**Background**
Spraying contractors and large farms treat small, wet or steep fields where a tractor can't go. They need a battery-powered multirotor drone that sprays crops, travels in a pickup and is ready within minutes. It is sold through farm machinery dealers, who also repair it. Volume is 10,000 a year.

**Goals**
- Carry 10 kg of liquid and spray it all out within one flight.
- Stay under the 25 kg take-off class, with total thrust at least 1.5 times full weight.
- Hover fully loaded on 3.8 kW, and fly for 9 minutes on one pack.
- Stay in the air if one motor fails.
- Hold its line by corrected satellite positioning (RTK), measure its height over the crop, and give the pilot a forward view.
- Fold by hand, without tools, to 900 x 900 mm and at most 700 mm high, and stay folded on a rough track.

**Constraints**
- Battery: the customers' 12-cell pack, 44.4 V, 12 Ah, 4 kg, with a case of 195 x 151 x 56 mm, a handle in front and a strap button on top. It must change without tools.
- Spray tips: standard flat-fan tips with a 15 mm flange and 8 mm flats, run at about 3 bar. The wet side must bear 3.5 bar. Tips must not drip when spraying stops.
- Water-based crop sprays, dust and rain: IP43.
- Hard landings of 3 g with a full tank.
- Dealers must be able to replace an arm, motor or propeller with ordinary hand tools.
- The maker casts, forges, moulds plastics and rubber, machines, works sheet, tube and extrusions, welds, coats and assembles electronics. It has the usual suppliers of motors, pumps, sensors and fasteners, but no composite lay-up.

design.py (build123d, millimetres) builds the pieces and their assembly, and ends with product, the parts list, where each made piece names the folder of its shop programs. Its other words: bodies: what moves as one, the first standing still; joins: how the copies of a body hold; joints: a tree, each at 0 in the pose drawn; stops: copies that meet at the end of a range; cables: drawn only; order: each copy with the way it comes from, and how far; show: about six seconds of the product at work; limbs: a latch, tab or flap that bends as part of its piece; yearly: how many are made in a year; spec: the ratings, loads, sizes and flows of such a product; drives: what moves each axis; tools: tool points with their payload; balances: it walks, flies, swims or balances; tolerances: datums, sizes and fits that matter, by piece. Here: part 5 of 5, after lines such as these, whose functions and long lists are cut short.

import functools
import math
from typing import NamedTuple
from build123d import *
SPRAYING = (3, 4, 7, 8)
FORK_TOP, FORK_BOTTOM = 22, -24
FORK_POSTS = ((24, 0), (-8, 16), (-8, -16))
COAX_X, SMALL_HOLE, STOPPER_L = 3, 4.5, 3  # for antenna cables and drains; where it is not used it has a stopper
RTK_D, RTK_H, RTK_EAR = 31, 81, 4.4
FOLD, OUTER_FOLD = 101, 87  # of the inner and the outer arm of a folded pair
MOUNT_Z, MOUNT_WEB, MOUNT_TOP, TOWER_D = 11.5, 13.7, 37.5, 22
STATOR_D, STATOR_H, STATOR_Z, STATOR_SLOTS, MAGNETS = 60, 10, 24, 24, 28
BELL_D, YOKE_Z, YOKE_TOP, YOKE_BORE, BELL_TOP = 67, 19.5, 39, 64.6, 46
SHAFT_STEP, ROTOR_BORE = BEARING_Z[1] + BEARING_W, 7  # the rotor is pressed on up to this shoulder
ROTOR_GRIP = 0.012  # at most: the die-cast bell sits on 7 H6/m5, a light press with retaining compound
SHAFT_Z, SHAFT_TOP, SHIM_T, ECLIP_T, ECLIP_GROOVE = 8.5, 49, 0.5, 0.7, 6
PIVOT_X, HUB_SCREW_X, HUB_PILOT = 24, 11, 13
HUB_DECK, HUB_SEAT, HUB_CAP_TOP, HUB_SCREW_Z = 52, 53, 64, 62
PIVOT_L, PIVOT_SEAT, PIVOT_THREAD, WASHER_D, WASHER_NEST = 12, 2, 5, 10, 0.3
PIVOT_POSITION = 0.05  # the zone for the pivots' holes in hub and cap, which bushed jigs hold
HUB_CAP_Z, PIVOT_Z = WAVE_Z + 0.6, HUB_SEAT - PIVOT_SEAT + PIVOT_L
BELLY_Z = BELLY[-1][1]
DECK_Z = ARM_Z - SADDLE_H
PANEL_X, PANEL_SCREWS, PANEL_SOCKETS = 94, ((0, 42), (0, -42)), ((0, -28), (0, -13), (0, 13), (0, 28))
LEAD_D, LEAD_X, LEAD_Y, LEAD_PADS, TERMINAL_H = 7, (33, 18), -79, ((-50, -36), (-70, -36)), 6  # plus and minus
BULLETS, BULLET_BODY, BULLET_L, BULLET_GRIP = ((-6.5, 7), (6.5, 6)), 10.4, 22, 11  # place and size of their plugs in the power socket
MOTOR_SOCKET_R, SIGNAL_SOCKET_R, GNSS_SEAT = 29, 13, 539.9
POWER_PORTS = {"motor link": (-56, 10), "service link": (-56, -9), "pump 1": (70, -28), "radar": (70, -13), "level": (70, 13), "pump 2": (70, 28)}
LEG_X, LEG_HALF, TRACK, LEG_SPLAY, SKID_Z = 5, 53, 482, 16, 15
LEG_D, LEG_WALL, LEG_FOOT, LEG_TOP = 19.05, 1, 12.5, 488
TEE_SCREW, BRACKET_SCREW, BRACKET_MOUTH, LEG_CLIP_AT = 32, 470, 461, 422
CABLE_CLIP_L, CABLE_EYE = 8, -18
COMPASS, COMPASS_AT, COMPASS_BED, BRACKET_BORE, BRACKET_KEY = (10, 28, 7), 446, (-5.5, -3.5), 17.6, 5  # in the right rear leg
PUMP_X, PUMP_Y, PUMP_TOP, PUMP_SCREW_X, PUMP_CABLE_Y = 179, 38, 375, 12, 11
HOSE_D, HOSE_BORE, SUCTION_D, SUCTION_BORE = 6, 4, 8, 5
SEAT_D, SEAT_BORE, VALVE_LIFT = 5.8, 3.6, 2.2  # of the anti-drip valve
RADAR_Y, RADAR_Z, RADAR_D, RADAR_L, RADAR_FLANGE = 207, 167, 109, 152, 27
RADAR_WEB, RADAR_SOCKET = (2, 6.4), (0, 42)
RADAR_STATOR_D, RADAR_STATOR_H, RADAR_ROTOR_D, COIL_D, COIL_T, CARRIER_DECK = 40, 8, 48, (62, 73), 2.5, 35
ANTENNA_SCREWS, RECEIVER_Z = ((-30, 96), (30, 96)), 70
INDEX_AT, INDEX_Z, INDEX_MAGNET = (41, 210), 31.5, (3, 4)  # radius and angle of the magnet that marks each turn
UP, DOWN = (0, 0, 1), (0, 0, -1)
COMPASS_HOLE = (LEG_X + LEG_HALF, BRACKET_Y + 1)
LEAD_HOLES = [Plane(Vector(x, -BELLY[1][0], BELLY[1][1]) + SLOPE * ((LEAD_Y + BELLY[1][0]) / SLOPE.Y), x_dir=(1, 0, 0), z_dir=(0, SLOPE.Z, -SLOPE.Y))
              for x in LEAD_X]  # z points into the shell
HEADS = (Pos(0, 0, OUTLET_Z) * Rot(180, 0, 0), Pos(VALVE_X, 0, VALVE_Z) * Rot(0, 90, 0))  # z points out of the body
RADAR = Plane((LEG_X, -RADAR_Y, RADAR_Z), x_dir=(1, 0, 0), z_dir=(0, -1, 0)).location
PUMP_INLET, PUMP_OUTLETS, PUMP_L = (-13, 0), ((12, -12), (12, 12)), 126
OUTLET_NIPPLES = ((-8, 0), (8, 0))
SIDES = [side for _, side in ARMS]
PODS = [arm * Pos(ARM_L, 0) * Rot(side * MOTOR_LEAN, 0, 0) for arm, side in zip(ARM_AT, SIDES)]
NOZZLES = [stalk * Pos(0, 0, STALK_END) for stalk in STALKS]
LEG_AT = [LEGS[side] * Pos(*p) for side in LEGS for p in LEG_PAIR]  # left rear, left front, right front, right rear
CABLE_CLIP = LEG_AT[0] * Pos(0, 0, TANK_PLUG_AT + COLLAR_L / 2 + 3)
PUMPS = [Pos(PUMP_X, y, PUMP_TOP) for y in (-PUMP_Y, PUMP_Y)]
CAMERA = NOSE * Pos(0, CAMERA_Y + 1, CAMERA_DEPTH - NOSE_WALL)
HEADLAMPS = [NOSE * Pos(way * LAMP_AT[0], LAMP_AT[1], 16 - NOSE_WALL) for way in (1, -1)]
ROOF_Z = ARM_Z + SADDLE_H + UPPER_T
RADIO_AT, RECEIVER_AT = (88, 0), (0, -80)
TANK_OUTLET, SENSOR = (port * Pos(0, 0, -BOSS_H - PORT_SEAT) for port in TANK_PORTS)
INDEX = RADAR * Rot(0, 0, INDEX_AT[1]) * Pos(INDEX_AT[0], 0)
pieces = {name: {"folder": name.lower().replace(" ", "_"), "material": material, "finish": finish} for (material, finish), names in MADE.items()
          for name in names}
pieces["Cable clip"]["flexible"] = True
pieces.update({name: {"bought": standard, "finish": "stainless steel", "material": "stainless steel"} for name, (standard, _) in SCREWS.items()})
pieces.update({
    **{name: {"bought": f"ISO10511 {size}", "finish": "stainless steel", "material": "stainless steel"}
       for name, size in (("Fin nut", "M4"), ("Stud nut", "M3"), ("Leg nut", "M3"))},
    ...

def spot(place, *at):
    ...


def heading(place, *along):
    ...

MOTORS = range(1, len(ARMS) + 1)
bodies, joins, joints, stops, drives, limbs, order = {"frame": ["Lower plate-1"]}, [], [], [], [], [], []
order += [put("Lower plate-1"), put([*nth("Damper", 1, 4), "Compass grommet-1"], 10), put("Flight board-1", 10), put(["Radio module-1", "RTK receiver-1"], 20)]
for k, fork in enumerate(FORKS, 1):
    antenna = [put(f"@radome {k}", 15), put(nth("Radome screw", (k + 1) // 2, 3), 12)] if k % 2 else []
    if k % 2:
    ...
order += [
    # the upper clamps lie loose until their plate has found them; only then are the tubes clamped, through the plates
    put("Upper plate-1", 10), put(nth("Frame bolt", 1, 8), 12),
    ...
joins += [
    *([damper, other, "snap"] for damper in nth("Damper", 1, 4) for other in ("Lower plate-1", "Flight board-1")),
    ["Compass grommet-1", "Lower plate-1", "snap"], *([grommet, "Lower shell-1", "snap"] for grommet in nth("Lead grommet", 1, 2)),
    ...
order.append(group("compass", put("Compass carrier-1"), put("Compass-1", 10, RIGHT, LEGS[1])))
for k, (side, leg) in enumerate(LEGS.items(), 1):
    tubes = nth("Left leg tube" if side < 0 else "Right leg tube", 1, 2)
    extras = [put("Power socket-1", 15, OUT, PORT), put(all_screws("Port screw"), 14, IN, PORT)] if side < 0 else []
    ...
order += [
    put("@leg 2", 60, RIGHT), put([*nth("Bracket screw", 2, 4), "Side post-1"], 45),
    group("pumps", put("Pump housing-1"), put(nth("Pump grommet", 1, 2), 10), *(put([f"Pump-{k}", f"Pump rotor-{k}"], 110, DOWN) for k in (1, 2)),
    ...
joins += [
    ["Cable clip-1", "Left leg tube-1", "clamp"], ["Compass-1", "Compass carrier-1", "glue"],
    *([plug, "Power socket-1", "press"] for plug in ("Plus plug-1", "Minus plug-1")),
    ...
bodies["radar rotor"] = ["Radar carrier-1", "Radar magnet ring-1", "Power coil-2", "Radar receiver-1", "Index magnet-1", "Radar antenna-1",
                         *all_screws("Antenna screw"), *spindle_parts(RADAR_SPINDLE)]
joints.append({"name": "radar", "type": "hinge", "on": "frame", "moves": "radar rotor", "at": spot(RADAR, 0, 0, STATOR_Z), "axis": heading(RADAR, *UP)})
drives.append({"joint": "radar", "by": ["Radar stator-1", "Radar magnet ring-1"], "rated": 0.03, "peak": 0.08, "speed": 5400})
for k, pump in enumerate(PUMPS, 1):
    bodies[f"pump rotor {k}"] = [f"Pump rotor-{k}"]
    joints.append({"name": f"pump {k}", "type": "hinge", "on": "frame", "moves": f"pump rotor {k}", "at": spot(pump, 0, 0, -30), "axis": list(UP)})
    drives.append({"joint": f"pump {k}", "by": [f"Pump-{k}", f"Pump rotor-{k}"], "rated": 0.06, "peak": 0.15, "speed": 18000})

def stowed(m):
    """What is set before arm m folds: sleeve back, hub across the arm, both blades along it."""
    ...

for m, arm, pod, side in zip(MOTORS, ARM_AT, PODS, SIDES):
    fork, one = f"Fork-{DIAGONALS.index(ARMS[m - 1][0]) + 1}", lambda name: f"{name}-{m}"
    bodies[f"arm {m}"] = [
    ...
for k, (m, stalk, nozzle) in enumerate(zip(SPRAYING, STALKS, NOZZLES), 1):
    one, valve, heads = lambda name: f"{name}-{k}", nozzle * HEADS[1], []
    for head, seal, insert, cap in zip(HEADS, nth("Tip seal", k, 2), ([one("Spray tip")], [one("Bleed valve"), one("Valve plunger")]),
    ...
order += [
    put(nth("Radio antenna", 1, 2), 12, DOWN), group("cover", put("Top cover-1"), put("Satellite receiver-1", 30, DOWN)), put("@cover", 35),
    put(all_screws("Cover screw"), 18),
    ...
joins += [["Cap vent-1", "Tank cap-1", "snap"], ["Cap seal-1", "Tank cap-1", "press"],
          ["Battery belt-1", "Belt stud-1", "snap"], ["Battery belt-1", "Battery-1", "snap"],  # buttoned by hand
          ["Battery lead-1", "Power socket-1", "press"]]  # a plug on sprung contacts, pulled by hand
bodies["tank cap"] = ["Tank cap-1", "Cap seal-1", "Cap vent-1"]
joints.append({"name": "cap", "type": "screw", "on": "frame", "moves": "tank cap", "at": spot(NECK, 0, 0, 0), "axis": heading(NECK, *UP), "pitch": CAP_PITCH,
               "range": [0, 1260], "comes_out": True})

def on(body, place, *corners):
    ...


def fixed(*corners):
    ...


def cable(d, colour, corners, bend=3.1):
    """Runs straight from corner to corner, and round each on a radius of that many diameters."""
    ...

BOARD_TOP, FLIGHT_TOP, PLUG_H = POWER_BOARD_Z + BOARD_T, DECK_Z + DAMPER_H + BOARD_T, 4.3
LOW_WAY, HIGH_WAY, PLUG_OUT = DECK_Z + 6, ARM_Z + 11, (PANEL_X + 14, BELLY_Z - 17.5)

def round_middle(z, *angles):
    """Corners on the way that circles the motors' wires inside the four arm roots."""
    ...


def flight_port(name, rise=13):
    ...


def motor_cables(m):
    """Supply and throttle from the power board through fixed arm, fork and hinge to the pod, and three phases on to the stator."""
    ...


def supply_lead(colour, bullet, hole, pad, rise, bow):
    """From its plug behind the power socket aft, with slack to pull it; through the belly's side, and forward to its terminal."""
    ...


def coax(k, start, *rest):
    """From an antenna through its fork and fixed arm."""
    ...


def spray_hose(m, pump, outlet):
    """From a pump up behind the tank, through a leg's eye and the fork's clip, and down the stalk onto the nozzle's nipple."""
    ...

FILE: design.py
# Supply rails
#   44.4 V (50.4 V full), 144 A at most: battery, lead and plug, anti-spark socket, two 8 AWG leads with a plug each, power board.
#   Pulling the battery's plug cuts everything; the remote's guarded stop cuts the eight motors.
#   Each motor hangs on a 30 A fuse of its own. Five converters on the power board, each behind its own fuse: 12 V for each pump (2.1 A, 5.25 A to start),
#   12 V, 1 A for the radar, 5 V, 0.2 A for the flight controller alone, and 5 V, 1.7 A for the accessories. Each accessory's port has a resettable fuse,
#   so a short takes out that port only; through a diode the accessories' rail is also the controller's reserve.
#   3.3 V: a regulator on the flight board, and one with the 12 V of the gates on each speed controller.
# Drivers and inputs
#   Motors 1 to 8 (770 W): each a speed controller in its pod, which measures its current and temperature and holds 25 A in the coils and 17.5 A from the supply.
#   Two 2.5 mm2 wires and a throttle cable from the power board, on which it also answers (two-way DShot); three phase wires with plugs.
#   No brake; the angle is read from the back voltage. The fan under each magnet ring draws filtered air from the body through the arm.
#   Remote stop: an output of the radio module, on a core of its own in the radio's cable, a plain track of the flight board and a core of the motor link.
#   It opens a two-way switch in each throttle line on the power board, and a speed controller without a signal stops its motor.
#   Only the coded command sets it off, not a lost link.
#   Pumps 1 and 2: low-side switches with 12 V gate drivers on the power board, through the port panel on two pins a pole.
#   Each has a bypass valve that opens at 3.5 bar, and a shunt by which the flight board sees a blocked tip or a dry pump, and switches it off.
#   Level sensor: 5 V and an input of the flight board, through the port panel.
#   Radar: 12 V and CAN through the port panel; its driver feeds motor and power coil, and reads the index switch. The turning coil feeds the receiver,
#   which supplies the antenna and sends its echoes to the driver.
#   The battery is charged off the aircraft.
#   Compass (I2C), satellite receiver, RTK receiver and radio (serial), headlamps and USB: ports of the flight board. Camera: to the radio. Four antennas: coaxial cables.
# A cable of several cores is drawn as one, and the small plugs on the boards' sockets are left out
cables = [
    *(wire for m in MOTORS for wire in motor_cables(m)),
    *(supply_lead(*lead) for lead in zip(("red", "black"), BULLETS, LEAD_HOLES, LEAD_PADS, (34, 24), (-67.5, -80.5))),
    *(cable(2.6, "grey", [*fixed((*POWER_PORTS[name], BOARD_TOP + PLUG_H), (*POWER_PORTS[name], FLIGHT_TOP + PLUG_H + 9)), *flight_port(name, 9)])
      for name in ("motor link", "service link")),
    *(cable(3, "black", fixed((PANEL_X, y, BELLY_Z + 7.5), (PANEL_X, y, 485), (*POWER_PORTS[name], 485), (*POWER_PORTS[name], BOARD_TOP + PLUG_H)))
      for (_, y), name in zip(PANEL_SOCKETS, ("pump 1", "radar", "level", "pump 2"))),
    cable(2, "black", [*fixed((PANEL_X, 0, BELLY_Z + 6), (PANEL_X, 0, 482), (54, 0, 482), (54, 0, LOW_WAY)), *round_middle(LOW_WAY, -45, -90, -135),
                       *fixed((-52, -16, LOW_WAY + 8), (-68, -16, HIGH_WAY - 4)), *flight_port("USB")]),
    cable(2, "black", [*fixed((RADIO_AT[0] - 20, -16, LOW_WAY + 4)), *round_middle(LOW_WAY + 3, -30, -75, -120),
                       *fixed((-50, -18, LOW_WAY + 12), (-66, -19, HIGH_WAY - 4)), *flight_port("radio")]),
    cable(2, "black", [*fixed((-14, RECEIVER_AT[1] + 16, LOW_WAY), (-14, -48, LOW_WAY + 6), (-48, -15, LOW_WAY + 6), (-64, -20, HIGH_WAY - 7)),
                       *flight_port("RTK", 10)]),
    cable(2, "black", [*fixed((-18, 0, GNSS_SEAT - 2.4), (-76, 14, ROOF_Z + 1.2)), *flight_port("GNSS", 22)]),
    cable(3, "black", [*on("frame", LEG_AT[3], (3.4, 0, COMPASS_AT + COMPASS[1] / 2), (5.4, 0, BRACKET_SCREW - 3), (5.4, 0, BRACKET_SCREW + 6), (0, 0, LEG_TOP + 2)),
                       *fixed((*COMPASS_HOLE, DECK_Z + 17), (28, 78, LOW_WAY + 4)),
                       *round_middle(LOW_WAY, 80, 135), *fixed((-50, 16, LOW_WAY + 8), (-64, 18, HIGH_WAY - 4)),
                       *flight_port("compass")]),
    cable(2, "black", [*on("frame", CAMERA, (0, 4, -14), (0, 4, -21)),
                       *fixed((-116, 0, HIGH_WAY + 3), (-50, 0, HIGH_WAY + 3), (50, 0, HIGH_WAY + 3), (RADIO_AT[0], 0, HIGH_WAY + 3),
                              (RADIO_AT[0], 0, DECK_Z + 14))]),
    *(cable(1.5, "red", [*on("frame", lamp, (-way * 7, 0, -4), (-way * 20, 0, -4), (-way * 24, 0, -18)), *flight_port("lamps", 10)])
      for way, lamp in zip((1, -1), HEADLAMPS)),
    coax(0, [(COAX_X, 0, FORK_TOP + RTK_H - 61.8)], *round_middle(HIGH_WAY, 45, 0, -45), *fixed((8, -48, LOW_WAY + 3), (8, RECEIVER_AT[1] + 16, LOW_WAY))),
    coax(2, [(COAX_X, 0, FORK_TOP + RTK_H - 61.8)], *round_middle(HIGH_WAY, 225), *fixed((-4, -48, LOW_WAY + 3), (-4, RECEIVER_AT[1] + 16, LOW_WAY))),
    coax(1, [(FORK_POSTS[0][0] - 4.4, 0, FORK_BOTTOM - 8), (COAX_X, 0, FORK_BOTTOM - 8)], *round_middle(HIGH_WAY, 135, 90, 45),
         *fixed((52, 8, LOW_WAY + 3), (RADIO_AT[0] - 20, 8, LOW_WAY))),
    coax(3, [(FORK_POSTS[0][0] - 4.4, 0, FORK_BOTTOM - 8), (COAX_X, 0, FORK_BOTTOM - 8)], *round_middle(HIGH_WAY, -45),
         *fixed((52, -8, LOW_WAY + 3), (RADIO_AT[0] - 20, -8, LOW_WAY))),
    *(cable(4, "black", fixed((PUMP_X, way * (PUMP_Y - 20), PUMP_TOP - 26), (PUMP_X, way * PUMP_CABLE_Y, PUMP_TOP - 14), (PUMP_X, way * PUMP_CABLE_Y, 405),
                              (148, way * 28, PLUG_OUT[1]), (PLUG_OUT[0], way * 28, PLUG_OUT[1]))) for way in (-1, 1)),
    cable(4, "black", fixed((SENSOR * Pos(0, 0, -5.5)).position + Vector(10, 0, 0), (138, -92, 216), (157, -92, 290), (157, -92, 350), (156, -76, 400),
                            (140, 13, PLUG_OUT[1]), (PLUG_OUT[0], 13, PLUG_OUT[1])), 4),
    cable(4, "black", [*on("frame", RADAR, (*RADAR_SOCKET, RADAR_FLANGE - 23), (*RADAR_SOCKET, -24)),
                       *fixed((52, -152, 245)), *on("frame", CABLE_CLIP, (CABLE_EYE, 0, -68), (CABLE_EYE, 0, 24)),
                       *fixed((90, -112, 430), (141, -13, PLUG_OUT[1]), (PLUG_OUT[0], -13, PLUG_OUT[1]))], 5),
    *(cable(1.5, "red", on("frame", RADAR, (0, way * r, RADAR_FLANGE + 0.3), (0, way * 28.1, RADAR_FLANGE + 0.3), (0, way * 27.4, MOUNT_WEB + 4)))
      for way, r in ((1, RADAR_SOCKET[1] - 4.4), (-1, COIL_D[1] / 2))),
    cable(2, "black", on("frame", RADAR, (17, 0, MOUNT_WEB + 4), (17, 0, STATOR_Z - 2.5))),
    cable(1.5, "white", on("frame", INDEX, (-3.5, 0, RADAR_FLANGE + 0.3), (28.1 - INDEX_AT[0], 0, RADAR_FLANGE + 0.3), (27.4 - INDEX_AT[0], 0, MOUNT_WEB + 4))),
    cable(1.5, "red", on("radar rotor", RADAR, (0, -COIL_D[1] / 2, CARRIER_DECK - 1.2), (0, -43, CARRIER_DECK - 1.2), (0, -43, RECEIVER_Z), (0, -6.8, RECEIVER_Z))),
    cable(1.5, "black", on("radar rotor", RADAR, (16, -5, RECEIVER_Z), (44, -5, RECEIVER_Z), (44, 5, RECEIVER_Z), (37, 3, RECEIVER_Z))),
    *(cable(SUCTION_D, "black", [*on("frame", TANK_OUTLET, (*at, -24), (*at, -46)),
                         *on("frame", pump, (*PUMP_INLET, -PUMP_L - 72), (*PUMP_INLET, -PUMP_L))]) for at, pump in zip(OUTLET_NIPPLES, PUMPS)),
    spray_hose(3, 0, 0), spray_hose(8, 0, 1), spray_hose(4, 1, 0), spray_hose(7, 1, 1)]


def outer_arms(fold, tongue):
    """The outer arms at that angle, and the clips' tongues as the pods press them down."""
    return {f"fold {m}": fold for m in MOTORS[1::2]} | {f"tongue {m}": tongue for m in MOTORS}


CATCH_MEETS, CATCH_LIFTED, TONGUE_LIFT = 72, 77, 11
FLYING = {**{f"rotor {m}": side * 1440 for m, side in zip(MOTORS, SIDES)}, "radar": 720, "pump 1": 1440, "pump 2": 1440}
VALVES = [f"valve {k}" for k in range(1, len(SPRAYING) + 1)]
STOWING = {joint: value + FLYING.get(joint, 0) for m in MOTORS for joint, value in stowed(m).items()}
product = {
    "name": "Agricultural spraying octocopter", "yearly": 10000, "pieces": pieces, "bodies": bodies, "joins": joins, "joints": joints, "stops": stops,
    "drives": drives, "limbs": limbs, "cables": cables, "order": order,
    "balances": True,
    "tolerances": {
        **{name: {"features": [{"at": [d / 2, 0, (SHAFT_STEP + SHAFT_TOP) / 2], "size": size}]}
           for name, d, size in (("Bell", ROTOR_BORE, "H6"), ("Motor shaft", ROTOR_BORE + ROTOR_GRIP, "h5"))},
        **{name: {"features": [{"at": [way * PIVOT_X, 0, z], "position": PIVOT_POSITION} for z in levels for way in (1, -1)]}
           for name, levels in (("Hub", (BELL_TOP + PIVOT_THREAD / 2, HUB_SEAT - PIVOT_SEAT / 2)), ("Hub cap", (PIVOT_Z - 1,)))}},
    "tools": [{"on": "Tank-1", "at": [LEG_X, 0, 290], "payload_kg": 10}],
    "show": [
        {"move": FLYING | dict.fromkeys(VALVES, VALVE_LIFT), "seconds": 3, "steady": True}, {"move": STOWING | dict.fromkeys(VALVES, 0), "seconds": 1},
        {"move": {f"fold {m}": FOLD for m in MOTORS[0::2]}, "seconds": 1}, {"move": outer_arms(CATCH_MEETS, 0), "seconds": 0.8},
        {"move": outer_arms(CATCH_LIFTED, TONGUE_LIFT), "seconds": 0.2}, {"move": outer_arms(OUTER_FOLD, TONGUE_LIFT), "seconds": 0.2},
        {"move": outer_arms(OUTER_FOLD, 0), "seconds": 0.1}],
    "spec": {
        "grams": 13900,
        "size": [None, None, 616], "volts": 44.4, "watts": 3800, "run_hours": 0.15, "ip": 43,
        "loads": [*({"on": f"Hub-{m}", "newtons": 50, "way": heading(pod, *UP)} for m, pod in zip(MOTORS[1:3], PODS[1:3])), {"in": "Nozzle body-1", "bar": 3.5}],
        "flows": [{"of": "water", "bar": 3, "in": spot(NOZZLES[0], 0, 0, 4), "out": spot(NOZZLES[0] * HEADS[0], 0, 0, -4), "bore": 2,
                   "open": {"valve 1": VALVE_LIFT}, "shut": {"valve 1": 0}}]},
}
